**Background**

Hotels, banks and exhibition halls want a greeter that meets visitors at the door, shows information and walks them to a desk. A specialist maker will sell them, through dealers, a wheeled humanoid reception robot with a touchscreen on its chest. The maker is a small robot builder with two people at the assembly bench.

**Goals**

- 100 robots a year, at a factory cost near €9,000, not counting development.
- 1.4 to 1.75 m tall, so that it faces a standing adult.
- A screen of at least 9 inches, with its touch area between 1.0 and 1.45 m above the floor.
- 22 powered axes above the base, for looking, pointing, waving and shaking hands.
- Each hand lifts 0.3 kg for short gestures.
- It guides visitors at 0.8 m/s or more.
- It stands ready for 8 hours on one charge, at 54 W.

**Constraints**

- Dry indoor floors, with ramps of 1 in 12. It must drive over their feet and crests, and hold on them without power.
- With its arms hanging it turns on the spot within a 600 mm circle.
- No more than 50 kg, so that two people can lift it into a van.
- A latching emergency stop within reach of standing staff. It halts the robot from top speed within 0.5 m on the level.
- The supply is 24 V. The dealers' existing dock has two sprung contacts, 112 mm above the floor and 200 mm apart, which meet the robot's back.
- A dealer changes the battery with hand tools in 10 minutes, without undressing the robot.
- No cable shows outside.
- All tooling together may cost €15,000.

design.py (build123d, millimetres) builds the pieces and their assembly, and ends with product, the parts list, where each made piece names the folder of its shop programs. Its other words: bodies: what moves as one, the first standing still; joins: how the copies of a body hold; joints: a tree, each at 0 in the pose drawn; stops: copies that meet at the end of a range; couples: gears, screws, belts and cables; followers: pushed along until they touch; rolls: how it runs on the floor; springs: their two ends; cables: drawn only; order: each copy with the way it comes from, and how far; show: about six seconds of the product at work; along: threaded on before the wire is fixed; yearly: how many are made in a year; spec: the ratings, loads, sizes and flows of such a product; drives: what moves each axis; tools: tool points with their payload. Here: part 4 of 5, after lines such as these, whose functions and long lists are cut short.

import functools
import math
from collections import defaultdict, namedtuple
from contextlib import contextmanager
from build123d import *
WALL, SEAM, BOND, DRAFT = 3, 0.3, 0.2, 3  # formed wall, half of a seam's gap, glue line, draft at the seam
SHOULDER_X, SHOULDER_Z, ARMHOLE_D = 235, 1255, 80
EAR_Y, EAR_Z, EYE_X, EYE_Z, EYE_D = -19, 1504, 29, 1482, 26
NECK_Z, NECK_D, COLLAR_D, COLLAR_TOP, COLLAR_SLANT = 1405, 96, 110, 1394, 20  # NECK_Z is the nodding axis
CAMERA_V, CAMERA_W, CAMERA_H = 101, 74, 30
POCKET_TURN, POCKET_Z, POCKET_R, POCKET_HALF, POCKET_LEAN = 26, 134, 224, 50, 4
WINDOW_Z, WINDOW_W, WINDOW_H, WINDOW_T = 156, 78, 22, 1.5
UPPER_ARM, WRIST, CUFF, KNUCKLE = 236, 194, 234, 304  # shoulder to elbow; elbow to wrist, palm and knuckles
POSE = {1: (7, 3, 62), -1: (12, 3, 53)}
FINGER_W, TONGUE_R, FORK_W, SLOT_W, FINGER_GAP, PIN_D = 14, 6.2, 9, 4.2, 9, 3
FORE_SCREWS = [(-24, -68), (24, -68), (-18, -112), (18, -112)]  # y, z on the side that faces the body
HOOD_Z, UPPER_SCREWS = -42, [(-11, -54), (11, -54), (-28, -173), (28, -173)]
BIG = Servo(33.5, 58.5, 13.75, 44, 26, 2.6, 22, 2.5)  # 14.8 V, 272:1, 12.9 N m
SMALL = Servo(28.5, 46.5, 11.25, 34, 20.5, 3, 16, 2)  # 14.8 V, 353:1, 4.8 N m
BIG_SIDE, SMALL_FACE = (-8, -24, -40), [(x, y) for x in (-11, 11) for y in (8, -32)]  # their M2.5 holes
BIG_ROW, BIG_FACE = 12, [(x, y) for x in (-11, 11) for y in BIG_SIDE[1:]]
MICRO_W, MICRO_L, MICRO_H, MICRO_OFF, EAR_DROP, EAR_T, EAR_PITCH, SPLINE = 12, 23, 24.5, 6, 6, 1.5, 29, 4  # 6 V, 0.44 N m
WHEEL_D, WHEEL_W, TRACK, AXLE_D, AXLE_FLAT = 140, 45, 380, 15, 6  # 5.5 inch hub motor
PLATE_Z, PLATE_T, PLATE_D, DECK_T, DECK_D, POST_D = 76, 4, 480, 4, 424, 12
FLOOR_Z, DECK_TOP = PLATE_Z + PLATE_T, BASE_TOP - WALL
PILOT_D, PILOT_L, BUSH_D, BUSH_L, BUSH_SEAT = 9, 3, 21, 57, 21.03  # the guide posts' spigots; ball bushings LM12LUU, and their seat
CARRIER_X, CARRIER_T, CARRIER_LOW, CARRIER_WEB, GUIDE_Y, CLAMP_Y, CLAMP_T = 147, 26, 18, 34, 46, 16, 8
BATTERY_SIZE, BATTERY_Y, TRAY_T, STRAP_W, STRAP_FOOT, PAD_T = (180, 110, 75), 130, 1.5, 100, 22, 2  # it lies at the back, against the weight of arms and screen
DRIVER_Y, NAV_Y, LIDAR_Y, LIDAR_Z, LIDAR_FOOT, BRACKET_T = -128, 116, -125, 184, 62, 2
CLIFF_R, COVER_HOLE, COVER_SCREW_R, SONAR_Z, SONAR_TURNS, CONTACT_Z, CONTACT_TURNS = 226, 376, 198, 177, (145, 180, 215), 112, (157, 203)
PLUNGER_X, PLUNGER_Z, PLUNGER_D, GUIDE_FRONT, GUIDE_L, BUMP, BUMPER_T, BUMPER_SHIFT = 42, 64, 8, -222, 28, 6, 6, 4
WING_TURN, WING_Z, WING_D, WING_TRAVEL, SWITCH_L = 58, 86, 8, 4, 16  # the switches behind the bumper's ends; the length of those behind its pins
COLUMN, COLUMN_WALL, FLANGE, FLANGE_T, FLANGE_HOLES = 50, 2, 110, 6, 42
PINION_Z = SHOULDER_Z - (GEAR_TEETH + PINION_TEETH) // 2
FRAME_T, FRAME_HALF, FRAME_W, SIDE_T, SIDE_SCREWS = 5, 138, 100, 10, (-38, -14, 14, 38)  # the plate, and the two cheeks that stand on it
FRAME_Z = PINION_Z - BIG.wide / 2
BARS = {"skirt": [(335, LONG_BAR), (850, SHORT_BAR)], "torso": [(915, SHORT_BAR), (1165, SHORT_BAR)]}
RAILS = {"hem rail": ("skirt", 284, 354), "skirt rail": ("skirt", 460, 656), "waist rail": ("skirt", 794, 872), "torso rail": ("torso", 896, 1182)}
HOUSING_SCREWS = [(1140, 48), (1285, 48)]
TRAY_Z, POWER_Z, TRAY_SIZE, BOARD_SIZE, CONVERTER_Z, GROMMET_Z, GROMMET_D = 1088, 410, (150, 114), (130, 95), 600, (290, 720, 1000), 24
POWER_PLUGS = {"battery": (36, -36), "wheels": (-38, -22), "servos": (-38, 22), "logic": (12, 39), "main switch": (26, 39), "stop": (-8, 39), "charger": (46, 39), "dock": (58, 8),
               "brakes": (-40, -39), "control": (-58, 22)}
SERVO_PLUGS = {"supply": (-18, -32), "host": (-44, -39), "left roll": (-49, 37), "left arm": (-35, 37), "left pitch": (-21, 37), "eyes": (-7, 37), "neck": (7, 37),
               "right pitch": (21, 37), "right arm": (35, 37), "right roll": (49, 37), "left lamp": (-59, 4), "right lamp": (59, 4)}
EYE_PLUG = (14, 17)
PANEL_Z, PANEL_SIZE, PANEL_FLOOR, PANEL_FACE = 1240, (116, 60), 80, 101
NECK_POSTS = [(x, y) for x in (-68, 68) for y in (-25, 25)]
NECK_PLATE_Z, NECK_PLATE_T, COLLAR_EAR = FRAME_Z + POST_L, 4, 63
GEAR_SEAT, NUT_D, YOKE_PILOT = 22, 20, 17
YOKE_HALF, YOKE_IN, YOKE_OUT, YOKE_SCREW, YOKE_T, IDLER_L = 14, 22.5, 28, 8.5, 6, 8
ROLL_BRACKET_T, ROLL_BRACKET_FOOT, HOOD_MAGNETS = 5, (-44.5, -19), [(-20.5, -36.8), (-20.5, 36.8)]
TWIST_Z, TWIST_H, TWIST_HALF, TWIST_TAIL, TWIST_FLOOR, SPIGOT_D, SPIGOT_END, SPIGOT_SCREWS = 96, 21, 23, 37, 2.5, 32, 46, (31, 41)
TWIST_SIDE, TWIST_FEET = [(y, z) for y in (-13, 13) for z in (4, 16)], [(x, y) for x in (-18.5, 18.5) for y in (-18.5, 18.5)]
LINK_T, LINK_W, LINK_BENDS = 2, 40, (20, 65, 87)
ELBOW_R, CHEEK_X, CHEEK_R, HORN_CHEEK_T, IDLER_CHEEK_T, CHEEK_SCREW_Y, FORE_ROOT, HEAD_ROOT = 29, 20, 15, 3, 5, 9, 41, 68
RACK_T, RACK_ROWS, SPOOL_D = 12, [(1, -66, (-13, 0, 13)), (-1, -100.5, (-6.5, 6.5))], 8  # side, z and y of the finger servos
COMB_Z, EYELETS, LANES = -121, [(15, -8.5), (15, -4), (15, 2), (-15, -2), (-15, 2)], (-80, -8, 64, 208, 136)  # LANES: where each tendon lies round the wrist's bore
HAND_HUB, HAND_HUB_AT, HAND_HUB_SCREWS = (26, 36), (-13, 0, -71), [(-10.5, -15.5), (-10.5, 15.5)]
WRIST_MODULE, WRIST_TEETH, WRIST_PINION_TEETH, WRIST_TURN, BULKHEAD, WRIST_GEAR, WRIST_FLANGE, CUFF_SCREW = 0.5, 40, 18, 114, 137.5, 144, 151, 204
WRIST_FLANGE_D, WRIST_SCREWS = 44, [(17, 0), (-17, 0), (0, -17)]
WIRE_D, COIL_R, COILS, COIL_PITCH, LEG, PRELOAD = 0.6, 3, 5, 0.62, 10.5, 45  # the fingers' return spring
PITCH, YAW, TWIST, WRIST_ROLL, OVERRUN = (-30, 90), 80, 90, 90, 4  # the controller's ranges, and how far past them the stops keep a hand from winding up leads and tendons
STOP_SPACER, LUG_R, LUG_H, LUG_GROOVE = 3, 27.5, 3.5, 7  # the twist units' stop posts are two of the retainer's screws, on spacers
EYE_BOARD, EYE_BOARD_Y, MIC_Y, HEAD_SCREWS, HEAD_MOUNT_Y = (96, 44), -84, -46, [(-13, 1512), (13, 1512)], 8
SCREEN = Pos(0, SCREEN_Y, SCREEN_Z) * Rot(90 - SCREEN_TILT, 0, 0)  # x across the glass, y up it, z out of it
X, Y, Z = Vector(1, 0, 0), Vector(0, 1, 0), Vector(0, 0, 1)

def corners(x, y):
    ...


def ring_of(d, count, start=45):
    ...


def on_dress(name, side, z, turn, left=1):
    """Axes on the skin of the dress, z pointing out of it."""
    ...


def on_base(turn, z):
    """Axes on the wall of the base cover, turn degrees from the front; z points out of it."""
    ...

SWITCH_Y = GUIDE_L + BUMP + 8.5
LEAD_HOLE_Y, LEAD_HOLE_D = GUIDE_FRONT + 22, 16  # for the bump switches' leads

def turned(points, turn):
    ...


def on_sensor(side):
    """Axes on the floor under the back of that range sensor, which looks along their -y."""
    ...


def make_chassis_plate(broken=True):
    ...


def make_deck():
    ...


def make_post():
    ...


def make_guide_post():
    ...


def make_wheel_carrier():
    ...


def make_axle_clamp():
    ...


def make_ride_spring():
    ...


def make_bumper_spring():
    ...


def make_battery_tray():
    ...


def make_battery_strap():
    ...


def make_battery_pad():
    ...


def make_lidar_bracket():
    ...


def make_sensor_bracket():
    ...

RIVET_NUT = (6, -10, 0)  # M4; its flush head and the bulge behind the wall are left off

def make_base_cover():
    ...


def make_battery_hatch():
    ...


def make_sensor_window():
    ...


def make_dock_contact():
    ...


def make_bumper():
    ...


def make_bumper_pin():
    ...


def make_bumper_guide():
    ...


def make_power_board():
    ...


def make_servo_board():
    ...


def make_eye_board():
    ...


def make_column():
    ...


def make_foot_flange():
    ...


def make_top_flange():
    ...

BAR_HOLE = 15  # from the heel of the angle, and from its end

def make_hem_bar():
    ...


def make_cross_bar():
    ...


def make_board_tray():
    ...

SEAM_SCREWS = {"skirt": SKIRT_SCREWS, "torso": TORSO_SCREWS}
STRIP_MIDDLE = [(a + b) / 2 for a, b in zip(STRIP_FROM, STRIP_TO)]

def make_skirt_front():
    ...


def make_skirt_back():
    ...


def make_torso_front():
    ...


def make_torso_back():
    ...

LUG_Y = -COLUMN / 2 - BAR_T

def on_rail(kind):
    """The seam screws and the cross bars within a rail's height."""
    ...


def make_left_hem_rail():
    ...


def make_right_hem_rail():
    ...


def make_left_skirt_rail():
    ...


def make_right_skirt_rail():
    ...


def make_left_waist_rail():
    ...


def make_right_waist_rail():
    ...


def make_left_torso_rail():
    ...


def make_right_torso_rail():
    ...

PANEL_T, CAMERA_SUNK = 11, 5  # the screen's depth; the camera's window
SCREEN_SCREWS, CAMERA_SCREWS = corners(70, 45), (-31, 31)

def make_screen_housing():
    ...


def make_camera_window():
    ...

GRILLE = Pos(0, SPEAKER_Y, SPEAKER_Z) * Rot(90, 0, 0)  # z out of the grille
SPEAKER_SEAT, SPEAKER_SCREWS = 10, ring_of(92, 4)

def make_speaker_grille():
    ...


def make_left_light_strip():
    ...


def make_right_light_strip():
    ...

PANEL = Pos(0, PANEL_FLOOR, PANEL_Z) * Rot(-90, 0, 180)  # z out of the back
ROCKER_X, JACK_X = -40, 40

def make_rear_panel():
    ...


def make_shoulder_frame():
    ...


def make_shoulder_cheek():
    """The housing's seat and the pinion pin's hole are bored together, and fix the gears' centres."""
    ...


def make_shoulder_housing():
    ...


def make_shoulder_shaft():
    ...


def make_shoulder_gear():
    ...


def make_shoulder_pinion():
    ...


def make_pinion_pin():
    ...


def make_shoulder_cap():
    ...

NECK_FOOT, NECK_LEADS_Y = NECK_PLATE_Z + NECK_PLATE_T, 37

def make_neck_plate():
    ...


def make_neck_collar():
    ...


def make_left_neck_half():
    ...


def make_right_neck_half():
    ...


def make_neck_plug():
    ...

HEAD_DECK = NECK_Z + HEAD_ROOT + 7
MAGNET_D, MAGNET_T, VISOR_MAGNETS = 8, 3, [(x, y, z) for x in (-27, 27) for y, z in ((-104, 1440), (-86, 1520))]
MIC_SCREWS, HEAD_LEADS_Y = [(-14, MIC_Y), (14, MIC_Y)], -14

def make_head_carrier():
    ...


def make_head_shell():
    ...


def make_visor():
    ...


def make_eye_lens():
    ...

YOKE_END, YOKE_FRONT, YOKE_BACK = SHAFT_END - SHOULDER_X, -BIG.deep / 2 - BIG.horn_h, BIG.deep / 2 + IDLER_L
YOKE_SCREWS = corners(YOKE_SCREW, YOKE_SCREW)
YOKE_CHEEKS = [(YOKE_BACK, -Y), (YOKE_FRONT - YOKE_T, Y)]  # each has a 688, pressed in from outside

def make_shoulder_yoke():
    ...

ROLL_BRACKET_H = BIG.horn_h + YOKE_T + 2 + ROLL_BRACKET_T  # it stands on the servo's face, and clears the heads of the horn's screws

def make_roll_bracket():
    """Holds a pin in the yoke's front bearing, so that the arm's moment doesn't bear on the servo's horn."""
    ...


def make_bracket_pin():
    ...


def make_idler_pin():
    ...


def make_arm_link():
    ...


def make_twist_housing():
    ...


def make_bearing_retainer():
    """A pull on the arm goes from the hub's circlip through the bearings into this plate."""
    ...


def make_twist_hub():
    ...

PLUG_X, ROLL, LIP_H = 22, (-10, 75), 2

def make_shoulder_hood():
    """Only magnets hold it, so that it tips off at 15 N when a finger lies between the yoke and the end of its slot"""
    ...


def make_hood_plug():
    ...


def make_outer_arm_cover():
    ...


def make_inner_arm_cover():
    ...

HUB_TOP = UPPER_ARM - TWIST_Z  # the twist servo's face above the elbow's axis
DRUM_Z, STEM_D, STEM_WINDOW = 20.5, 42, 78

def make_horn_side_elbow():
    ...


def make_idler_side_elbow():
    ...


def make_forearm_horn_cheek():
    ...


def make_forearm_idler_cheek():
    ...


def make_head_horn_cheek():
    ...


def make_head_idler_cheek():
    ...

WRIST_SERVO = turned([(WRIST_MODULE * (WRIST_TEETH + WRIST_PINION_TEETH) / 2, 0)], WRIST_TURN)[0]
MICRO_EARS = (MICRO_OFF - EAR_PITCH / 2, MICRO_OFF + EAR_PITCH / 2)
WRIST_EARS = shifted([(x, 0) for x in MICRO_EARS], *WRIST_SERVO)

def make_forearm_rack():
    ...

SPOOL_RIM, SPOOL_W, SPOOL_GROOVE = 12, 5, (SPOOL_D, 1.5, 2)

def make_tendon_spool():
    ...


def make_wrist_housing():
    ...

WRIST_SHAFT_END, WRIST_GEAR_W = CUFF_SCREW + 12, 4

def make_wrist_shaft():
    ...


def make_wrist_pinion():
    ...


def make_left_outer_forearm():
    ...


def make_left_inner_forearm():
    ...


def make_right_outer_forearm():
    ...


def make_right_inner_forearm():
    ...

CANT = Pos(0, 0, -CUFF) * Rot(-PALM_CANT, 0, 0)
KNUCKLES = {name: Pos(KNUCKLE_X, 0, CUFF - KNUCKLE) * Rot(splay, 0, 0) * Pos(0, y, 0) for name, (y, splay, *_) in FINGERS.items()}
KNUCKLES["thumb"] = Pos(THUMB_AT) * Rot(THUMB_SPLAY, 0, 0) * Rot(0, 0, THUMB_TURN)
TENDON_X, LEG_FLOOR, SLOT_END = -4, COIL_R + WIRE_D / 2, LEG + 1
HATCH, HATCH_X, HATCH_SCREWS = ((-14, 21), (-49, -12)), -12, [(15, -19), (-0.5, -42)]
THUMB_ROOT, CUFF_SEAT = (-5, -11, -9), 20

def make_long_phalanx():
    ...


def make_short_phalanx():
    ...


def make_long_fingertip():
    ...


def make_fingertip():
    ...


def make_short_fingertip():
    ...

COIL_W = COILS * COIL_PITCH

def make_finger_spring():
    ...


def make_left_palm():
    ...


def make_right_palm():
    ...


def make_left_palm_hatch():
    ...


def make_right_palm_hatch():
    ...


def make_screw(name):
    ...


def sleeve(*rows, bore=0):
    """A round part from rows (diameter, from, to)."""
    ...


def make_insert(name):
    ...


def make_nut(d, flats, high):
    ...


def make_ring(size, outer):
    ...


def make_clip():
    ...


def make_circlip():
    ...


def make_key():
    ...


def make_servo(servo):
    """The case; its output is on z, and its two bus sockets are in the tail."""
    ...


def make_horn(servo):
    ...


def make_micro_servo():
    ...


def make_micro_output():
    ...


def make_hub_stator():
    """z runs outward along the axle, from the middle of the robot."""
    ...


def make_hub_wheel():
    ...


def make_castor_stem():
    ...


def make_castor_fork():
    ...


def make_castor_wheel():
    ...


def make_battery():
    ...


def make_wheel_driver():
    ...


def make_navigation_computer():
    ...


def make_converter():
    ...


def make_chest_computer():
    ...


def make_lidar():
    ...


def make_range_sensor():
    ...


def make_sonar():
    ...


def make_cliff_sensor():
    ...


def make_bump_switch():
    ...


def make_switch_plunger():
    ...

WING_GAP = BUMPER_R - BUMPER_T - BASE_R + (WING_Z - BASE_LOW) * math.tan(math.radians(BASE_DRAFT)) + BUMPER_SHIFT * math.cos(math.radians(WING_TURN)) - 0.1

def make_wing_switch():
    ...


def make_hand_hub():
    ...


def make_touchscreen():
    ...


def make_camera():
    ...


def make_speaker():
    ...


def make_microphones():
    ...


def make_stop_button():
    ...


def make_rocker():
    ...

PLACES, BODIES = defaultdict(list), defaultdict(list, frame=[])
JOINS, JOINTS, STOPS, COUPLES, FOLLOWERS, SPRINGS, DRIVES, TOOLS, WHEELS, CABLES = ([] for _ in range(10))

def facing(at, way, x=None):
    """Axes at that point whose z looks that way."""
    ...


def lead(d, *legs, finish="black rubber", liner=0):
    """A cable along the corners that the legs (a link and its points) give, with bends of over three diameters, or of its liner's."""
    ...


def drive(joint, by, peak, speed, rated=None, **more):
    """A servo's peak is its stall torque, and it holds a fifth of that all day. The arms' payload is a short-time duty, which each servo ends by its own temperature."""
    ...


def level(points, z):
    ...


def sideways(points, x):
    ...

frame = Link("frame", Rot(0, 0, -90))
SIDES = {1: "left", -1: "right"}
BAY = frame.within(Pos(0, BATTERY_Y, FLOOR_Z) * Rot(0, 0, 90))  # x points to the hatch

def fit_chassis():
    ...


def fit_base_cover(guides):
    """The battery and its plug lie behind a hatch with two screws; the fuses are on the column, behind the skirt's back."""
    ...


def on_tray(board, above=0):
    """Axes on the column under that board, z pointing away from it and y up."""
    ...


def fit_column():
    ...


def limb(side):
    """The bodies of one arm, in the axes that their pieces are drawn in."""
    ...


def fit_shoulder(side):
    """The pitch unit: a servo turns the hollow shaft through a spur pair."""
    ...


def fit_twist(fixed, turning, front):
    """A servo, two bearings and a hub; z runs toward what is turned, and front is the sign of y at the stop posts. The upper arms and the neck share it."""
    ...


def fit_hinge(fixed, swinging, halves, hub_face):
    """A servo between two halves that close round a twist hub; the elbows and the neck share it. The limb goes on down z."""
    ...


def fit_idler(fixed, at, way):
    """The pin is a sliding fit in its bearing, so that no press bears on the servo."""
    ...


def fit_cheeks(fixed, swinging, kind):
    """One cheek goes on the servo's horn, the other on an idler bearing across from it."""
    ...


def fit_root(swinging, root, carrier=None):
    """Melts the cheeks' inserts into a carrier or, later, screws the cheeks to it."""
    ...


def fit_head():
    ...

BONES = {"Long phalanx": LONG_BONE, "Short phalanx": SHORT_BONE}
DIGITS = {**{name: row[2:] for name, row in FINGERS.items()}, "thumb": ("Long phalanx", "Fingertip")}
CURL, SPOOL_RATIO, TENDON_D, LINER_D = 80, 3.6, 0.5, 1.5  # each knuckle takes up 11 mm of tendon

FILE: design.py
def fit_forearm(side):
    """The rack with five tendon servos and the wrist's drive; gives the finger servos with their spools."""
    name, (*_, fore, hand) = SIDES[side], limb(side)
    rack = fore.put("Forearm rack")
    fit_root(fore, FORE_ROOT, rack)
    fore.screw("Insert M3x6", level(WRIST_SCREWS, -WRIST_FLANGE), -Z, rack)
    winches, fingers = {}, iter(DIGITS)
    for way, z, places in RACK_ROWS:
        for y in places:
            finger = next(fingers)
            seat = fore.within(facing((way * (RACK_T / 2 + EAR_DROP), y, z - MICRO_OFF), X * way, Z))
            spool = seat.within(body=f"{name} {finger} spool")
            servo = seat.servo("Micro", Location(), spool, Z, 30)
            seat.screw("Tapping screw 2.2x6.5", [(x, 0, EAR_T - EAR_DROP) for x in MICRO_EARS], Z)
            winches[finger] = servo, spool.put("Tendon spool", Pos(0, 0, 0.5), Z, 8), spool, (y, z - MICRO_OFF)
            spool.screw("Flange screw M2x6", [(0, 0, 0.5 + SPOOL_W)], Z)
    hub = fore.within(facing(HAND_HUB_AT, -X, Z))
    hub.put("Hand hub", way=Z, travel=20)
    hub.screw("Tapping screw 2.2x6.5", level(HAND_HUB_SCREWS, 1.6), Z)
    seat = fore.within(facing((*WRIST_SERVO, -BULKHEAD - EAR_DROP), -Z, X))
    turn = (180 - WRIST_TURN * (WRIST_TEETH + WRIST_PINION_TEETH)) / WRIST_PINION_TEETH
    rotor = seat.within(Rot(0, 0, turn), f"{name} wrist pinion")
    with fore.aside(f"{name} wrist", -Z, 40):  # a unit of its own: the servo is slid into mesh on its open screws, and nothing printed lies between the gears' centres
        housing = fore.put("Wrist housing")
        rings = [fore.bearing("6802", Pos(0, 0, z), way, housing, hand) for z, way in ((-WRIST_FLANGE - 5, Z), (1 - WRIST, -Z))]
        shaft = hand.put("Wrist shaft", way=Z, travel=70)
        JOINS.extend([ring, shaft, "press"] for ring in rings)
        fore.screw("Servo spacer", level(WRIST_EARS, -WRIST_FLANGE), Z)
        with seat.aside(f"{name} wrist servo", -Z, 20):
            servo = seat.servo("Micro", Location(), rotor, turn=turn)
            pinion = rotor.put("Wrist pinion", Pos(0, 0, 0.5), Z, 10)
            rotor.screw("Flange screw M2x6", [(0, 0, 0.5 + WRIST_GEAR_W)], Z)
        fore.screw("Screw M2x20", level(WRIST_EARS, -BULKHEAD), Z)
    fore.screw("Screw M3x10", level(WRIST_SCREWS, -WRIST_FLANGE - 4), -Z)
    fore.joint(f"{name} wrist", hand.within(Pos(0, 0, -WRIST)), Z * side, (-WRIST_ROLL, WRIST_ROLL))
    fore.joint(f"{name} wrist pinion", rotor, Z * -side)
    COUPLES.append({"follows": f"{name} wrist pinion", "drive": f"{name} wrist", "ratio": -WRIST_TEETH / WRIST_PINION_TEETH, "between": [pinion, shaft]})
    drive(f"{name} wrist", servo, 0.95, 90)
    return winches


def handed(side, place):
    """Axes on the left hand, or their mirror image on the right one; a finger is the same either way."""
    plane, flip = Plane(place), lambda v: Vector(side * v.X, v.Y, v.Z)
    return facing(flip(plane.origin), flip(plane.z_dir), flip(plane.x_dir))


def fit_knuckle(parent, link, bone, way):
    spring = link.put("Finger spring", way=-X, travel=12)
    link.put("Finger pin", facing((0, -FINGER_W / 2, 0), Y), way, 40, bone, "press")
    SPRINGS.append({"copy": spring, "from": [parent.body, link.at(COIL_R, -COIL_W / 2, LEG)], "to": [link.body, link.at(COIL_R, COIL_W / 2, -LEG)]})
    parent.joint(link.body, link, Y, (0, CURL))


def fit_hand(side, winches):
    name, (*_, fore, hand) = SIDES[side], limb(side)
    palm, plate = hand.within(CANT), hand.put(f"{name.title()} palm")
    palm.screw("Insert M3x6", sideways(HATCH_SCREWS, side * HATCH_X), X * -side, plate)
    eyelets, lanes = dict(zip(DIGITS, EYELETS)), {finger: turned([(2, 0)], turn)[0] for finger, turn in zip(DIGITS, LANES)}
    for finger in ("middle", "ring", "index", "little", "thumb"):  # the inner fingers' pins pass through the outer ones' tongues
        (bone, tip), (servo, spool, winch, (axis_y, axis_z)), (x, y) = DIGITS[finger], winches[finger], eyelets[finger]
        first = palm.within(handed(side, KNUCKLES[finger]), f"{name} {finger}")
        second = first.within(Pos(0, 0, -BONES[bone]), f"{name} {finger} tip")
        way = Y * side * (1 if finger in ("ring", "little") else -1)
        with first.aside(first.body, -Z, 25):
            bones = [first.put(bone), second.put(tip, way=-Z, travel=20)]
            fit_knuckle(first, second, bones[1], way)
        fit_knuckle(hand, first, bones[0], way)
        winds = 1 if axis_y < y else -1  # the side of the spool that the tendon leaves
        fore.joint(winch.body, winch, Z * (winds if x > 0 else -winds))
        COUPLES.append({"follows": winch.body, "drive": first.body, "ratio": SPOOL_RATIO, "cable": True})
        COUPLES.append({"follows": second.body, "drive": first.body, "ratio": 1, "cable": True})
        drive(first.body, servo, 0.6, 80)  # at the tendon's mean lever of 7.5 mm
        knuckle = first.within(body=hand.body)
        mouth = [(palm, (side * THUMB_ROOT[0], *THUMB_ROOT[1:])), (knuckle, (TENDON_X, 0, SLOT_END))] if finger == "thumb" else [
            (palm, (*lanes[finger], -14)), (knuckle, (TENDON_X, 0, 21), (TENDON_X, 0, SLOT_END))]
        lined = [(fore, (x, y, COMB_Z + 2.5), (x, y, COMB_Z - 5), (*lanes[finger], -BULKHEAD - 1)), (hand, (*lanes[finger], -CUFF - 3)), *mouth]
        lead(TENDON_D, (fore.within(body=winch.body), (x, axis_y + winds * (SPOOL_D + TENDON_D) / 2, axis_z)), *lined, (first, (TENDON_X, 0, -SLOT_END), (TENDON_X, 0, SLOT_END - BONES[bone])),
             (second, (TENDON_X, 0, -SLOT_END), (TENDON_X, 0, -SLOT_END - 5)), finish="light grey plastic", liner=LINER_D)
        lead(LINER_D, *lined, finish="white plastic")  # PTFE tube, bonded into the comb and the knuckle
    palm.put(f"{name.title()} palm hatch", way=X * -side, travel=10)
    palm.screw("Button screw M3x8", sideways(HATCH_SCREWS, side * (HATCH_X - 2.5)), X * -side)
    TOOLS.append({"on": plate, "at": palm.at(-side * 25, 0, -50), "payload_kg": 0.3})


def fit_arm(side):
    name, (_, twist, bend), (shoulder, upper, elbow, fore, hand) = SIDES[side], POSE[side], limb(side)
    with shoulder.aside(f"{name} yoke", X, 15):
        yoke = shoulder.put("Shoulder yoke")
        for y, way in YOKE_CHEEKS:
            shoulder.bearing("688", facing((0, y, 0), way), -way, yoke, upper)
    shoulder.screw("Screw M4x20", sideways(YOKE_SCREWS, -YOKE_IN - 8.5), X)
    motor = upper.within(Pos(0, 0, -TWIST_Z) * Rot(180, 0, 0))
    hub = elbow.within(Pos(0, 0, HUB_TOP) * Rot(180, 0, 0))
    with upper.aside(f"{name} upper arm", X, 50):
        twisting = fit_twist(motor, hub, side)
        for turn in (0, 180):
            link = upper.within(Rot(0, 0, turn))
            link.put("Arm link", way=X, travel=15)
            link.screw("Button screw M3x6", sideways([(y, -TWIST_Z - z) for y, z in TWIST_SIDE], TWIST_HALF + LINK_T), X)
        rolling = upper.servo("Large", facing((0, -BIG.deep / 2, 0), -Y, X), shoulder, Z, 35)
        for way in (X, -X):
            upper.screw("Button screw M2.5x6", sideways([(y, z) for y in (-BIG_ROW, BIG_ROW) for z in BIG_SIDE[1:]], way.X * (BIG.wide / 2 + LINK_T)), way)
    fit_idler(upper, (0, BIG.deep / 2, 0), Y)
    shoulder.screw("Button screw M2.5x10", [(x, YOKE_FRONT - YOKE_T, z) for x, z in ring_of(BIG.circle, 4)], -Y)
    face = upper.within(facing((0, -BIG.deep / 2, 0), -Y, X))
    with face.aside(f"{name} roll bracket", Z, 20):
        face.put("Bracket pin", Pos(0, 0, ROLL_BRACKET_H - ROLL_BRACKET_T), -Z, 15, face.put("Roll bracket"), "press")
    face.screw("Button screw M2.5x20", level(BIG_FACE, ROLL_BRACKET_H), Z)
    bending = fit_hinge(elbow, fore, [("Horn side elbow", Location()), ("Idler side elbow", Location())], HUB_TOP)
    fit_cheeks(elbow, fore, "Forearm")
    with fore.aside(f"{name} forearm", -Z, 30):
        winches = fit_forearm(side)
    fit_root(fore, FORE_ROOT)

    with upper.aside(f"{name} outer cover", X, 45):
        upper.screw("Insert M3x6", sideways(UPPER_SCREWS, 0), -X, upper.put("Outer arm cover"))
    with upper.aside(f"{name} inner cover", -X, 40):
        holding = upper.screw("Hood magnet", level(HOOD_MAGNETS, HOOD_Z - MAGNET_T), Z, upper.put("Inner arm cover"), by="glue")
    upper.screw("Screw M3x10", sideways(UPPER_SCREWS, -4), -X, sunk=35)
    with upper.aside(f"{name} hood", Z, 90):
        hood = upper.put("Shoulder hood")
        held = upper.screw("Hood magnet", level(HOOD_MAGNETS, HOOD_Z + MAGNET_T), -Z, hood, by="glue")
        upper.put("Hood plug", Location(), X, 12, hood, "glue")
    JOINS.extend([*pair, "magnet"] for pair in zip(held, holding))
    with fore.aside(f"{name} forearm cover", X * side, 40):
        fore.screw("Insert M3x6", sideways(FORE_SCREWS, side * RACK_T / 2), X * -side, fore.put(f"{name.title()} outer forearm"))
    fore.put(f"{name.title()} inner forearm", way=X * -side, travel=40)
    fore.screw("Screw M3x20", sideways(FORE_SCREWS, -side * (RACK_T / 2 + 3)), X * -side, sunk=20)
    with hand.aside(f"{name} hand", -Z, 30):
        fit_hand(side, winches)
    for way in (X, -X):
        hand.screw("Button screw M3x16", [(way.X * CUFF_SEAT, 0, -CUFF_SCREW)], way)

    shoulder.joint(f"{name} shoulder roll", upper, -Y, ROLL)
    upper.joint(f"{name} arm twist", hub, Z * side, (-TWIST - twist, TWIST - twist))
    elbow.joint(f"{name} elbow", fore, -X, (-bend, 100 - bend))
    drive(f"{name} shoulder roll", rolling, 12.9, 45)
    drive(f"{name} arm twist", twisting, 4.8, 60)
    drive(f"{name} elbow", bending, 4.8, 60)


def fit_dress(name):
    """The front half with its bonded rails hangs on the cross bars; the back is screwed to the rails."""
    with frame.aside(f"{name} front", -Y, 330):
        front = frame.put(f"{name.title()} front")
        for kind, side in [(kind, side) for kind, row in RAILS.items() if row[0] == name for side in SIDES]:
            screws, bars = on_rail(kind)
            with frame.aside(f"{SIDES[side]} {kind}", Y - X * side, 60):
                strip = frame.put(f"{SIDES[side].title()} {kind}")
                for z, half in bars:
                    frame.screw("Insert M5x10", [(side * (half - BAR_HOLE), LUG_Y, z)], Y, strip)
                for z, turn in screws:
                    frame.within(Location(on_dress(name, 1, z, turn, side))).screw("Insert M4x8", [(0, 0, -WALL - BOND - 0.3)], Z, strip)
            JOINS.append([strip, front, "glue"])
        if name == "torso":
            fit_chest(front)
    frame.screw("Screw M5x12", [(side * (half - BAR_HOLE), -COLUMN / 2, z) for z, half in BARS[name] for side in SIDES], Y)
    with frame.aside(f"{name} back", Y, 330):
        back = frame.put(f"{name.title()} back")
        if name == "torso":
            fit_panel(back)
    for z, turn in SEAM_SCREWS[name]:
        for side in SIDES:
            frame.within(Location(on_dress(name, 1, z, turn, side))).screw("Dress screw M4x10", [(0, 0, 0.05)], Z)


def fit_chest(front):
    screen, grille = frame.within(SCREEN), frame.within(GRILLE)
    spots = [frame.within(Location(on_dress("torso", -1, z, turn, side))) for z, turn in HOUSING_SCREWS for side in SIDES]
    with frame.aside("screen", -Y, 90):
        housing = frame.put("Screen housing")
        for spot in spots:
            spot.screw("Insert M4x8", [(0, 0, BOND + 0.05)], -Z, housing, by="glue")
        screen.put("Touchscreen", way=Z, travel=20)
        screen.screw("Button screw M3x8", level(SCREEN_SCREWS, -PANEL_T - 4), -Z)
        screen.put("Camera", Pos(0, CAMERA_V, -CAMERA_SUNK - 10), -Z, 30)
        screen.screw("Tapping screw 2.2x6.5", [(x, CAMERA_V, -CAMERA_SUNK - 10) for x in CAMERA_SCREWS], -Z)
        screen.put("Camera window", Pos(0, CAMERA_V, -CAMERA_SUNK), Z, 15, housing, "glue")
    for spot in spots:
        spot.screw("Button screw M4x10", [(0, 0, -WALL - 0.15)], -Z)
    with grille.aside("speaker", Z, 50):
        cup = frame.put("Speaker grille")
        grille.put("Speaker", Pos(0, 0, -SPEAKER_SEAT), -Z, 50)
        grille.screw("Tapping screw 2.9x9.5", level(SPEAKER_SCREWS, -SPEAKER_SEAT - 2), -Z)
    JOINS.append([cup, front, "glue"])
    for side, hand in SIDES.items():
        spot = frame.within(Location(on_dress("torso", -1, *STRIP_MIDDLE, side)))
        JOINS.append([spot.step([frame.add(f"{hand.title()} light strip")], Z, 10)[0], front, "glue"])
        spot.put("Shoulder lamp", Pos(0, 0, -WALL - BOND), -Z, 10, front, "glue")


def fit_panel(back):
    panel = frame.within(PANEL)
    with panel.aside("rear panel", Z, 70):
        cup = frame.put("Rear panel")
        panel.put("Stop button", way=Z, travel=50)
        panel.put("Stop button nut", facing((0, 0, -2), -Z), -Z, 45)
        panel.put("Main switch", Pos(ROCKER_X, 0, 0) * Rot(0, 0, 90), Z, 30, cup, "snap")
        panel.put("Charge socket", Pos(JACK_X, 0, 0), Z, 30)
        panel.screw("Socket nut M8", [(JACK_X, 0, -2)], -Z)
    JOINS.append([cup, back, "glue"])


bumper_guides = fit_chassis()
fit_column()
fit_base_cover(bumper_guides)
with frame.aside("shoulders", Z, 30):
    frame.put("Shoulder frame", Pos(0, 0, FRAME_Z))
    for arm in SIDES:
        fit_shoulder(arm)
    frame.step([frame.add("Post", Pos(x, y, FRAME_Z)) for x, y in NECK_POSTS], Z)
    frame.screw("Button screw M6x12", level(NECK_POSTS, FRAME_Z - FRAME_T), -Z)
frame.screw("Screw M6x12", level(corners(FLANGE_HOLES, FLANGE_HOLES), FRAME_Z), Z)
fit_head()
for arm in SIDES:
    fit_arm(arm)
fit_dress("skirt")
fit_dress("torso")


# ================================================================ harness
def wire_base():
    power, (low, middle, _) = on_tray("Power board", 8), GROMMET_Z

    def plug(name, out, along, aside=0):
        """From that far along the power board, and that far out of it, into a plug."""
        x, y = POWER_PLUGS[name]
        return power, (x + aside, y + along, out), (x + aside, y, out), (x + aside, y, 13)

    # the base's leads go up inside the column, and out through its lowest grommets
    end = BATTERY_Y + BATTERY_SIZE[0] / 2 + 6
    lead(6, (frame, (-8, end, 138), (-68, end, 138), (-68, 2, 150), (-10, 2, 150), (-10, 2, low - 3), (-52, 2, low - 3)), plug("battery", 40, -60), finish="red rubber")
    lead(6, (frame, (40, DRIVER_Y + 48.5, 98), (40, -44, 98), (10, -2, 130), (10, -2, low - 3), (52, -2, low - 3)), plug("wheels", 52, -70), finish="red rubber")
    lead(3.5, (frame, (25, DRIVER_Y + 48.5, 98), (25, -44, 98), (2, 4, 130), (8, 5, low - 30), (8, 5, low + 4), (42, 5, low + 4)), plug("brakes", 28, -44))
    for side, name in SIDES.items():
        lead(5, (frame, (side * 63, DRIVER_Y + 30, 98), (side * 88, DRIVER_Y + 30, 98), (side * 104, -30, 104), (side * 103, 0, 98)),
             (frame.within(body=f"{name} carrier"), (side * 108, 0, WHEEL_D / 2), (side * (CARRIER_X - 18), 0, WHEEL_D / 2)))
        lead(2.5, (frame, (side * (PLUNGER_X - 10), GUIDE_FRONT + SWITCH_Y + 5, PLUNGER_Z), (side * 2.5, LEAD_HOLE_Y + 10, PLUNGER_Z - 4), (side * 2.5, LEAD_HOLE_Y, PLATE_Z - 6),
                   (side * 2.5, LEAD_HOLE_Y, 98), (side * 20, DRIVER_Y - 48.5, 98)))
        lead(2.5, (frame.within(on_base(side * WING_TURN, WING_Z)), (0, 0, -16), (0, 0, -30)), (frame, (side * 130, DRIVER_Y + 4, 98), (side * 63, DRIVER_Y, 98)))
        sensor = frame.within(Rot(0, 0, side * POCKET_TURN))
        lead(2.5, (sensor, (0, 7 - CLIFF_R, FLOOR_Z + 8), (0, 22 - CLIFF_R, FLOOR_Z + 8)), (frame, (side * 80, DRIVER_Y - 40, 98), (side * 63, DRIVER_Y - 40, 98)))
        lead(3, (frame.within(on_sensor(side)), (0, 0, WINDOW_Z), (0, 30, WINDOW_Z)), (frame, (side * 92, -70, 170), (side * 92, 30, 170), (side * 92, 30, 222), (side * 84, 90, 222), (side * 59, 90, 222)))
        stud = frame.within(on_base(180 - side * (180 - CONTACT_TURNS[0]), CONTACT_Z))
        lead(3, (stud, (0, 0, -16), (0, 0, -40)), (frame, (side * 84, 20, 120), (side * 2, 12, 120), (side * 2, 12, low - 40), (-4, side * 2, low - 10), (-4, side * 2, low + 6), (-56, side * 2, low + 6)),
             plug("dock", 26, -70, -side * 2), finish="red rubber" if side > 0 else "black rubber")
    for k, turn in enumerate(SONAR_TURNS):
        side, x, z = (1, 102 + 8 * k, 214 + 16 * k) if k < 2 else (-1, 104, 214)
        lead(3, (frame.within(on_base(turn, SONAR_Z)), (0, 0, -18), (0, 0, -40)), (frame, (side * 88, 130, 180 + 6 * k), (side * x, 44 - 8 * k, 180 + 6 * k), (side * x, 44 - 8 * k, z), (side * 92, 112, z), (side * 59, 112, z)))
    lead(3.5, (frame, (0, LIDAR_Y + 38, LIDAR_Z + 7), (0, -68, LIDAR_Z + 4), (-84, -56, 186), (-86, 0, 186), (-86, 0, 236), (-78, 100, 236), (-59, 100, 236)))
    lead(3.5, (frame, (0, DRIVER_Y + 48.5, 100), (0, -66, 104), (20, -62, 170), (86, -56, 186), (86, 0, 186), (86, 0, 236), (78, 100, 236), (59, 100, 236)))

    lead(5, (frame, (42, 10, CONVERTER_Z - 50), (42, 10, CONVERTER_Z - 80)), plug("servos", 36, 50), finish="red rubber")
    lead(4, (frame, (-42, 10, CONVERTER_Z - 50), (-42, 10, CONVERTER_Z - 80)), plug("logic", 36, 36), finish="red rubber")
    lead(4, (frame, (-40, -10, CONVERTER_Z - 50), (-68, -10, 400), (-68, -10, 260), (-30, 50, 226), (-30, NAV_Y - 38, 226)))
    lead(3, (frame, (50, NAV_Y, DECK_TOP + 44), (50, NAV_Y, 280)), plug("control", 26, -90))
    panel = frame.within(PANEL)
    for name, out, lane, x, back, drop in (("stop", 42, 2, 0, -42, 100), ("main switch", -38, 5, ROCKER_X, -17, 50), ("charger", -50, 0.5, JACK_X, -13, 50)):
        inside, over = -x / 5, math.copysign(3, out)
        lead(3.5, (panel, (x, 0, back), *[(x, 0, back - 18)] * bool(x)), (frame, (inside, 11.5, PANEL_Z - 14 * bool(x)), (inside, 11.5, middle + drop), (over, lane, middle + drop - 24), (over, lane, middle + 5),
             (out, lane, middle + 5), (out, 46, middle - 40)), plug(name, 26, 100))


def wire_chest():
    front, back = on_tray("Chest computer", 8), on_tray("Servo board", 8)
    plug = lambda name, reach: (back, (*SERVO_PLUGS[name], 13), (SERVO_PLUGS[name][0], SERVO_PLUGS[name][1] + reach, 26))
    edge, low, high = -BOARD_SIZE[1] / 2, GROMMET_Z[1] - 3, GROMMET_Z[2]
    supply = [(SERVO_PLUGS["supply"][0], y, 6) for y in (edge - 18, edge)]  # a right-angle XT60, plugged from below: the waist leaves no room over the board
    lead(5, (frame, (42, -10, CONVERTER_Z + 50), (42, -4, low), (9, -4, low), (9, -4, high), (42, 0, high), (26, 39, high)), (back, *supply), finish="red rubber")
    lead(4, (frame, (-42, -10, CONVERTER_Z + 50), (-42, -4, low), (-9, -4, low), (-9, -4, high), (-38, -4, high), (-34, -41, high)), (front, (-32, edge, 8)))
    lead(4.5, (frame, (-59, 128, 226), (-116, 128, 226), (-116, -14, 226), (-114, -14, 178), (0, -12, 178), (0, -12, high - 60), (-4, 4, high), (-52, 4, high), (-46, -41, high)), (front, (-43, edge, 8)), finish="blue rubber")
    lead(3.5, (front, (43, edge, 8), (46, edge - 26, 8)), (frame, (54, 44, high + 16)), (back, (*SERVO_PLUGS["host"], 13)))
    lead(3, (front, (24, edge, 8), (24, edge - 50, 12)), (frame.within(GRILLE), (16, 6, -SPEAKER_SEAT - 36)))
    screen = frame.within(SCREEN)
    lead(5, (front, (0, edge + 9, 15), (0, edge + 9, 42)), (frame, (0, -75, 1150), (0, -132, 1152)), (screen, (0, -54, -PANEL_T)))
    lead(3.5, (front, (22, edge + 9, 15), (22, edge + 9, 33)), (frame, (22, -60, 1292)), (screen, (16, CAMERA_V, -CAMERA_SUNK - 19)))
    for side, name in SIDES.items():
        lamp = frame.within(Location(on_dress("torso", -1, *STRIP_MIDDLE, side)))
        lead(2.5, (back, (*SERVO_PLUGS[f"{name} lamp"], 10)), (frame, (side * 92, 44, 1130), (side * 112, 60, 1190), (side * 112, 52, 1250), (side * 104, -20, 1306)), (lamp, (0, 0, -18), (0, 0, -6.2)))
        tail = -side * (BIG.long - BIG.nose)
        x = -SERVO_PLUGS[f"{name} pitch"][0]
        lead(4, plug(f"{name} pitch", 40), (frame, (x, 66, PINION_Z - 6), *[(x, -62, PINION_Z - 6)] * (side > 0), (side * 80, -side * 66, PINION_Z - 6), (side * 99, tail, PINION_Z - 6)))
        wire_arm(side, plug(f"{name} roll", 40), plug(f"{name} arm", 40))

    neck, head, yaw_z, nod_z = frame.within(body="neck"), frame.within(body="head"), NECK_FOOT - SMALL.deep / 2, NECK_Z + SMALL.nose - SMALL.long
    tail = SMALL.nose - SMALL.long
    # each lead hangs in a bight under the neck plate, and slides through the grommet as the neck turns
    rising = lambda x, y, top, *bight: ((frame, *bight, (x, y, NECK_PLATE_Z - 26), (x, y, NECK_FOOT + 8)), (neck, (*top, NECK_FOOT + 26)))
    lead(3.5, plug("neck", 40), (frame, (-14, 58, PINION_Z), (-16, -54, PINION_Z + 8), (-6, -56, yaw_z), (-6, tail, yaw_z)))
    lead(3, (frame, (6, tail, yaw_z), (10, -50, yaw_z), (32, -44, yaw_z), (34, -6, yaw_z)), *rising(3.2, 35, (3, 38), (34, 0, SHOULDER_Z + 8), (34, 34, SHOULDER_Z + 8), (20, 36, NECK_PLATE_Z - 30)), (neck, (0, 34, nod_z - 2.5), (0, 6, nod_z - 2.5)))
    for x, start, end in ((2, [plug("eyes", 40), (frame, (10, 58, PINION_Z + 6), (24, 50, PANEL_Z + 10), (22, 56, PANEL_Z + 34), (-34, 56, PANEL_Z + 34), (-34, 40, PANEL_Z + 45))], [(10, -40, HEAD_DECK + 18), (EYE_PLUG[0], EYE_BOARD_Y + 6, EYE_Z + EYE_PLUG[1])]),
                          (-2, [(front, (-22, edge + 9, 15), (-22, edge + 9, 33)), (frame, (-26, -60, PANEL_Z), (-26, -40, PANEL_Z + 40), (-30, -6, PANEL_Z + 6), (-26, 24, PANEL_Z + 22))], [(-2, MIC_Y + 18, HEAD_DECK + 1.6)])):
        lead(2.5, *start, *rising(x / 2 - 1.5, NECK_LEADS_Y + 1.5 * x, (x * 2 - 9, 32 + x)), (neck, (x * 3, 28, NECK_Z + 8), (x, 6, NECK_Z + 30)), (head, (x, HEAD_LEADS_Y, NECK_Z + 52), (x, HEAD_LEADS_Y, HEAD_DECK + 14), *end))


def wire_arm(side, roll_plug, arm_plug):
    """Two leads go through the hollow shaft: one to the roll servo, the other on from servo to servo. They have a bight at the roll and the elbow, and a rolling loop round the twist."""
    shoulder, upper, elbow, fore, _ = limb(side)
    roll_z, twist_y, twist_z, elbow_z = BIG.nose - BIG.long - 2.4, SMALL.long - SMALL.nose + 2.4, SMALL.deep / 2 - TWIST_Z, SMALL.long - SMALL.nose
    shaft = lambda x, z: (frame, (side * x, 58, PINION_Z), (side * x, 0, SHOULDER_Z + z), (side * 100, 0, SHOULDER_Z + z))
    lead(4, arm_plug, shaft(44, 2.1), (shoulder, (-26, 0, 2.1), (-25, 0, -24)), (upper, (-23, -22, roll_z + 2), (-21, -31, roll_z - 40), (6, -31, roll_z - 40), (6, -31, roll_z),
         (6, twist_y, roll_z), (6, twist_y, twist_z)))
    lead(4, roll_plug, shaft(52, -2.1), (shoulder, (-31, 0, -2.1), (-30, 0, -24)), (upper, (-31, -19, roll_z + 2), (-31, -24.5, roll_z - 40), (-6, -24.5, roll_z - 40), (-6, -24.5, roll_z), (-6, -2, roll_z)))
    around = lambda z, *turns: [(27 * math.sin(math.radians(a)), 27 * math.cos(math.radians(a)), z) for a in turns]
    lead(3.5, (upper, (-6, twist_y, twist_z), (-6, twist_y + 1.5, twist_z - 10), (8, twist_y + 1.5, -TWIST_Z - TWIST_H - 3), (19, 27, -TWIST_Z - TWIST_H - 12)),
         (elbow, *around(STEM_WINDOW + 31, *(80, 122, 164, 206) * (side > 0), 256, 298), *around(STEM_WINDOW + 4, 298, 252), (-22, -22, STEM_WINDOW + 4), (-6, -30, STEM_WINDOW + 2), (2, -7, STEM_WINDOW - 1), (0, -6, elbow_z)))
    (_, first, row), (_, second, pair), (x, _, z), half = *RACK_ROWS, HAND_HUB_AT, HAND_HUB[0] / 2
    lead(3.5, (elbow, (0, 5, elbow_z + 1), (0, 21, elbow_z + 6), (0, 21, -12), (0, 1.5, -24)),
         (fore, (0, 0, -20), (-2, 0, -32), (-22.4, 0, -57), (-22.4, -11, -72), (-22.4, -11, -92), (-22.4, 11, -92), (x - 5, 11, z - 7)))
    for y in (row[0] + 3, row[1] + 5, row[2] - 3):  # each finger's servo has its own socket in the hub
        lead(1.5, (fore, (x + 4, y, first + MICRO_L / 2), (x + 4, y, first + 16.5), (x - 5.5, y, first + 16.5), (x - 5.5, y, z + half)))
    for y in pair:
        lead(1.5, (fore, (-10.5, 1.5 * y, second + MICRO_L / 2), (x - 1, y, z - half)))
    lead(1.5, (fore, (x - 1, 11, z - half), (x - 1, 15.4, second), (-14.5, 11.6, second - 14), (-16.5, 12, 13 - BULKHEAD), (WRIST_SERVO[0] + MICRO_OFF - MICRO_L / 2, 12, 9 - BULKHEAD)))


wire_base()
wire_chest()


def copies(name, piece):
    return [place * piece for place in PLACES[name]]


if __name__ == "__main__":
    assembly = Compound(children=[
        *copies("Chassis plate", make_chassis_plate()),  # Chassis plate
        *copies("Post", make_post()),  # Post
        *copies("Guide post", make_guide_post()),  # Guide post
        *copies("Wheel carrier", make_wheel_carrier()),  # Wheel carrier
        *copies("Axle clamp", make_axle_clamp()),  # Axle clamp
        *copies("Ride spring", make_ride_spring()),  # Ride spring
        *copies("Battery tray", make_battery_tray()),  # Battery tray
        *copies("Battery pad", make_battery_pad()),  # Battery pad
        *copies("Battery strap", make_battery_strap()),  # Battery strap
        *copies("Power board", make_power_board()),  # Power board
        *copies("Bumper guide", make_bumper_guide()),  # Bumper guide
        *copies("Deck", make_deck()),  # Deck
        *copies("Lidar bracket", make_lidar_bracket()),  # Lidar bracket
        *copies("Sensor bracket", make_sensor_bracket()),  # Sensor bracket
        *copies("Column", make_column()),  # Column
        *copies("Foot flange", make_foot_flange()),  # Foot flange
        *copies("Top flange", make_top_flange()),  # Top flange
        *copies("Hem bar", make_hem_bar()),  # Hem bar
        *copies("Cross bar", make_cross_bar()),  # Cross bar
        *copies("Board tray", make_board_tray()),  # Board tray
        *copies("Servo board", make_servo_board()),  # Servo board
        *copies("Base cover", make_base_cover()),  # Base cover
        *copies("Battery hatch", make_battery_hatch()),  # Battery hatch
        *copies("Sensor window", make_sensor_window()),  # Sensor window
        *copies("Dock contact", make_dock_contact()),  # Dock contact
        *copies("Bumper", make_bumper()),  # Bumper
        *copies("Bumper pin", make_bumper_pin()),  # Bumper pin
        *copies("Bumper spring", make_bumper_spring()),  # Bumper spring

        *copies("Shoulder frame", make_shoulder_frame()),  # Shoulder frame
        *copies("Shoulder cheek", make_shoulder_cheek()),  # Shoulder cheek
        *copies("Pinion pin", make_pinion_pin()),  # Pinion pin
        *copies("Shoulder housing", make_shoulder_housing()),  # Shoulder housing
        *copies("Shoulder shaft", make_shoulder_shaft()),  # Shoulder shaft
        *copies("Shoulder gear", make_shoulder_gear()),  # Shoulder gear
        *copies("Shoulder pinion", make_shoulder_pinion()),  # Shoulder pinion
        *copies("Shoulder cap", make_shoulder_cap()),  # Shoulder cap
        *copies("Neck plate", make_neck_plate()),  # Neck plate
        *copies("Twist housing", make_twist_housing()),  # Twist housing
        *copies("Twist hub", make_twist_hub()),  # Twist hub
        *copies("Bearing retainer", make_bearing_retainer()),  # Bearing retainer
        *copies("Left neck half", make_left_neck_half()),  # Left neck half
        *copies("Right neck half", make_right_neck_half()),  # Right neck half
        *copies("Head horn cheek", make_head_horn_cheek()),  # Head horn cheek
        *copies("Head idler cheek", make_head_idler_cheek()),  # Head idler cheek
        *copies("Idler pin", make_idler_pin()),  # Idler pin
        *copies("Neck plug", make_neck_plug()),  # Neck plug
        *copies("Neck collar", make_neck_collar()),  # Neck collar
        *copies("Head carrier", make_head_carrier()),  # Head carrier
        *copies("Head shell", make_head_shell()),  # Head shell
        *copies("Eye board", make_eye_board()),  # Eye board
        *copies("Visor", make_visor()),  # Visor
        *copies("Eye lens", make_eye_lens()),  # Eye lens
        *copies("Shoulder yoke", make_shoulder_yoke()),  # Shoulder yoke
        *copies("Roll bracket", make_roll_bracket()),  # Roll bracket
        *copies("Bracket pin", make_bracket_pin()),  # Bracket pin
        *copies("Arm link", make_arm_link()),  # Arm link
        *copies("Horn side elbow", make_horn_side_elbow()),  # Horn side elbow
        *copies("Idler side elbow", make_idler_side_elbow()),  # Idler side elbow
        *copies("Forearm horn cheek", make_forearm_horn_cheek()),  # Forearm horn cheek
        *copies("Forearm idler cheek", make_forearm_idler_cheek()),  # Forearm idler cheek
        *copies("Forearm rack", make_forearm_rack()),  # Forearm rack
        *copies("Tendon spool", make_tendon_spool()),  # Tendon spool
        *copies("Wrist pinion", make_wrist_pinion()),  # Wrist pinion
        *copies("Wrist housing", make_wrist_housing()),  # Wrist housing
        *copies("Wrist shaft", make_wrist_shaft()),  # Wrist shaft
        *copies("Outer arm cover", make_outer_arm_cover()),  # Outer arm cover
        *copies("Inner arm cover", make_inner_arm_cover()),  # Inner arm cover
        *copies("Shoulder hood", make_shoulder_hood()),  # Shoulder hood
        *copies("Hood plug", make_hood_plug()),  # Hood plug
        *copies("Left outer forearm", make_left_outer_forearm()),  # Left outer forearm
        *copies("Left inner forearm", make_left_inner_forearm()),  # Left inner forearm
        *copies("Left palm", make_left_palm()),  # Left palm
        *copies("Long phalanx", make_long_phalanx()),  # Long phalanx
        *copies("Long fingertip", make_long_fingertip()),  # Long fingertip
        *copies("Finger spring", make_finger_spring()),  # Finger spring
        *copies("Fingertip", make_fingertip()),  # Fingertip
        *copies("Short phalanx", make_short_phalanx()),  # Short phalanx
        *copies("Short fingertip", make_short_fingertip()),  # Short fingertip
        *copies("Left palm hatch", make_left_palm_hatch()),  # Left palm hatch
        *copies("Right outer forearm", make_right_outer_forearm()),  # Right outer forearm
        *copies("Right inner forearm", make_right_inner_forearm()),  # Right inner forearm
        *copies("Right palm", make_right_palm()),  # Right palm
        *copies("Right palm hatch", make_right_palm_hatch()),  # Right palm hatch
        *copies("Skirt front", make_skirt_front()),  # Skirt front
        *copies("Left hem rail", make_left_hem_rail()),  # Left hem rail
        *copies("Right hem rail", make_right_hem_rail()),  # Right hem rail
        *copies("Left skirt rail", make_left_skirt_rail()),  # Left skirt rail
        *copies("Right skirt rail", make_right_skirt_rail()),  # Right skirt rail
        *copies("Left waist rail", make_left_waist_rail()),  # Left waist rail
        *copies("Right waist rail", make_right_waist_rail()),  # Right waist rail
        *copies("Skirt back", make_skirt_back()),  # Skirt back
        *copies("Torso front", make_torso_front()),  # Torso front
        *copies("Left torso rail", make_left_torso_rail()),  # Left torso rail
        *copies("Right torso rail", make_right_torso_rail()),  # Right torso rail
        *copies("Screen housing", make_screen_housing()),  # Screen housing
        *copies("Camera window", make_camera_window()),  # Camera window
        *copies("Speaker grille", make_speaker_grille()),  # Speaker grille
        *copies("Left light strip", make_left_light_strip()),  # Left light strip
        *copies("Right light strip", make_right_light_strip()),  # Right light strip
        *copies("Torso back", make_torso_back()),  # Torso back
        *copies("Rear panel", make_rear_panel()),  # Rear panel
        *copies("Small grommet", sleeve((LEAD_HOLE_D + 2, -PLATE_T - 1.5, -PLATE_T), (LEAD_HOLE_D, -PLATE_T, 0), (LEAD_HOLE_D + 5, 0, 1.5), bore=LEAD_HOLE_D - 4)),  # Small grommet
        *copies("Castor stem", make_castor_stem()),  # Castor stem
        *copies("Castor fork", make_castor_fork()),  # Castor fork
        *copies("Castor wheel", make_castor_wheel()),  # Castor wheel
        *copies("Guide bush", sleeve((BUSH_D, 0, BUSH_L), bore=POST_D + 0.04)),  # Guide bush
        *copies("Hub motor stator", make_hub_stator()),  # Hub motor stator
        *copies("Hub motor wheel", make_hub_wheel()),  # Hub motor wheel
        *copies("Battery", make_battery()),  # Battery
        *copies("Wheel driver", make_wheel_driver()),  # Wheel driver
        *copies("Bump switch", make_bump_switch()),  # Bump switch
        *copies("Bump switch plunger", make_switch_plunger()),  # Bump switch plunger
        *copies("Wing switch", make_wing_switch()),  # Wing switch
        *copies("Wing switch plunger", sleeve((3, 0, WING_GAP + 6))),  # Wing switch plunger
        *copies("Cliff sensor", make_cliff_sensor()),  # Cliff sensor
        *copies("Lidar", make_lidar()),  # Lidar
        *copies("Range sensor", make_range_sensor()),  # Range sensor
        *copies("Navigation computer", make_navigation_computer()),  # Navigation computer
        *copies("Grommet", sleeve((GROMMET_D + 2, -COLUMN_WALL - 1.5, -COLUMN_WALL), (GROMMET_D, -COLUMN_WALL, 0), (GROMMET_D + 5, 0, 1.5), bore=GROMMET_D - 3)),  # Grommet
        *copies("Servo converter", make_converter()),  # Servo converter
        *copies("Logic converter", make_converter()),  # Logic converter
        *copies("Chest computer", make_chest_computer()),  # Chest computer
        *copies("Sonar", make_sonar()),  # Sonar
        *copies("Key", make_key()),  # Key
        *copies("Large servo", make_servo(BIG)),  # Large servo
        *copies("Large servo output", make_horn(BIG)),  # Large servo output
        *copies("Small servo", make_servo(SMALL)),  # Small servo
        *copies("Small servo output", make_horn(SMALL)),  # Small servo output
        *copies("Microphone array", make_microphones()),  # Microphone array
        *copies("Visor magnet", sleeve((MAGNET_D, 0, MAGNET_T))),  # Visor magnet
        *copies("Hood magnet", sleeve((MAGNET_D, 0, MAGNET_T))),  # Hood magnet
        *copies("Hand hub", make_hand_hub()),  # Hand hub
        *copies("Servo spacer", sleeve((4, 0, WRIST_FLANGE - BULKHEAD - EAR_T), bore=2.4)),  # Servo spacer
        *copies("Stop spacer", sleeve((5, 0, STOP_SPACER), bore=3.2)),  # Stop spacer
        *copies("Micro servo", make_micro_servo()),  # Micro servo
        *copies("Micro servo output", make_micro_output()),  # Micro servo output
        *copies("Finger pin", sleeve((PIN_D, 0, FINGER_W))),  # Finger pin
        *copies("Touchscreen", make_touchscreen()),  # Touchscreen
        *copies("Camera", make_camera()),  # Camera
        *copies("Speaker", make_speaker()),  # Speaker
        *copies("Shoulder lamp", sleeve((9, -3, 0), (4.5, 0, 2))),  # Shoulder lamp
        *copies("Stop button", make_stop_button()),  # Stop button
        *copies("Main switch", make_rocker()),  # Main switch
        *copies("Charge socket", sleeve((6.5, -13, -8), (8, -8, 0), (10, 0, 2), bore=5.6)),  # Charge socket
        *copies("Lock nut M10", make_nut(10, 16, 11.4)),  # Lock nut M10
        *copies("Screw M6x16", make_screw("Screw M6x16")),  # Screw M6x16
        *copies("Screw M5x20", make_screw("Screw M5x20")),  # Screw M5x20
        *copies("Screw M4x8", make_screw("Screw M4x8")),  # Screw M4x8
        *copies("Screw M3x6", make_screw("Screw M3x6")),  # Screw M3x6
        *copies("Tapping screw 2.2x13", make_screw("Tapping screw 2.2x13")),  # Tapping screw 2.2x13
        *copies("Screw M3x25", make_screw("Screw M3x25")),  # Screw M3x25
        *copies("Clinch nut M6", sleeve((8.7, -0.9, 0), (11, 0, 4), bore=6)),  # Clinch nut M6
        *copies("Screw M3x8", make_screw("Screw M3x8")),  # Screw M3x8
        *copies("Screw M4x6", make_screw("Screw M4x6")),  # Screw M4x6
        *copies("Button screw M6x12", make_screw("Button screw M6x12")),  # Button screw M6x12
        *copies("Rivet nut M4", sleeve(RIVET_NUT, bore=4)),  # Rivet nut M4
        *copies("Screw M4x12", make_screw("Screw M4x12")),  # Screw M4x12
        *copies("Standoff M3x8", sleeve((4.2, 0, 8), bore=3)),  # Standoff M3x8
        *copies("Button screw M4x12", make_screw("Button screw M4x12")),  # Button screw M4x12
        *copies("Washer M6", sleeve((12, 0, 1.6), bore=6.4)),  # Washer M6
        *copies("Nut M6", make_nut(6, 10, 5.2)),  # Nut M6
        *copies("Button screw M4x8", make_screw("Button screw M4x8")),  # Button screw M4x8
        *copies("Insert M5x10", make_insert("Insert M5x10")),  # Insert M5x10
        *copies("E-clip", make_clip()),  # E-clip
        *copies("Circlip", make_circlip()),  # Circlip
        *copies("Shaft nut M20", make_nut(NUT_D, 30, 10)),  # Shaft nut M20
        *copies("Screw M5x16", make_screw("Screw M5x16")),  # Screw M5x16
        *copies("Stop screw M5x8", make_screw("Screw M5x8")),  # Stop screw M5x8
        *copies("Screw M4x16", make_screw("Screw M4x16")),  # Screw M4x16
        *copies("Screw M2x20", make_screw("Screw M2x20")),  # Screw M2x20
        *copies("Button screw M2.5x10", make_screw("Button screw M2.5x10")),  # Button screw M2.5x10
        *copies("Button screw M2.5x16", make_screw("Button screw M2.5x16")),  # Button screw M2.5x16
        *copies("Button screw M2.5x20", make_screw("Button screw M2.5x20")),  # Button screw M2.5x20
        *copies("Screw M2.5x10", make_screw("Screw M2.5x10")),  # Screw M2.5x10
        *copies("Screw M6x12", make_screw("Screw M6x12")),  # Screw M6x12
        *copies("Screw M2.5x8", make_screw("Screw M2.5x8")),  # Screw M2.5x8
        *copies("Bearing 6805 outer ring", make_ring("6805", outer=True)),  # Bearing 6805 outer ring
        *copies("Bearing 6805 inner ring", make_ring("6805", outer=False)),  # Bearing 6805 inner ring
        *copies("Screw M2x10", make_screw("Screw M2x10")),  # Screw M2x10
        *copies("Screw M2x8", make_screw("Screw M2x8")),  # Screw M2x8
        *copies("Bearing 688 outer ring", make_ring("688", outer=True)),  # Bearing 688 outer ring
        *copies("Bearing 688 inner ring", make_ring("688", outer=False)),  # Bearing 688 inner ring
        *copies("Sunk screw M3x16", make_screw("Sunk screw M3x16")),  # Sunk screw M3x16
        *copies("Insert M3x6", make_insert("Insert M3x6")),  # Insert M3x6
        *copies("Insert M3x4", make_insert("Insert M3x4")),  # Insert M3x4
        *copies("Insert M4x8", make_insert("Insert M4x8")),  # Insert M4x8
        *copies("Button screw M4x10", make_screw("Button screw M4x10")),  # Button screw M4x10
        *copies("Screw M3x5", make_screw("Screw M3x5")),  # Screw M3x5
        *copies("Screw M4x14", make_screw("Screw M4x14")),  # Screw M4x14
        *copies("Screw M4x20", make_screw("Screw M4x20")),  # Screw M4x20
        *copies("Button screw M3x6", make_screw("Button screw M3x6")),  # Button screw M3x6
        *copies("Button screw M2.5x6", make_screw("Button screw M2.5x6")),  # Button screw M2.5x6
        *copies("Button screw M2.5x8", make_screw("Button screw M2.5x8")),  # Button screw M2.5x8
        *copies("Tapping screw 2.2x6.5", make_screw("Tapping screw 2.2x6.5")),  # Tapping screw 2.2x6.5
        *copies("Flange screw M2x6", make_screw("Flange screw M2x6")),  # Flange screw M2x6
        *copies("Flange screw M6x12", make_screw("Flange screw M6x12")),  # Flange screw M6x12
        *copies("Bearing 6802 outer ring", make_ring("6802", outer=True)),  # Bearing 6802 outer ring
        *copies("Bearing 6802 inner ring", make_ring("6802", outer=False)),  # Bearing 6802 inner ring
        *copies("Screw M3x10", make_screw("Screw M3x10")),  # Screw M3x10
        *copies("Screw M3x20", make_screw("Screw M3x20")),  # Screw M3x20
        *copies("Button screw M3x8", make_screw("Button screw M3x8")),  # Button screw M3x8
        *copies("Button screw M3x16", make_screw("Button screw M3x16")),  # Button screw M3x16
        *copies("Screw M5x12", make_screw("Screw M5x12")),  # Screw M5x12
        *copies("Dress screw M4x10", make_screw("Button screw M4x10")),  # Dress screw M4x10
        *copies("Tapping screw 2.9x9.5", make_screw("Tapping screw 2.9x9.5")),  # Tapping screw 2.9x9.5
        *copies("Stop button nut", sleeve((29, 0, 5), bore=22)),  # Stop button nut
        *copies("Socket nut M8", make_nut(8, 13, 4)),  # Socket nut M8
    ])

WHITE, ORANGE, BLUE, BLACK = "#f1f1ee paint", "#f2701c paint", "#14206e paint", "black plastic"
STEEL, ALLOY, SHEET, NYLON = "mild steel S235", "aluminium 6061-T6", "aluminium 5052-H32", "PA12"
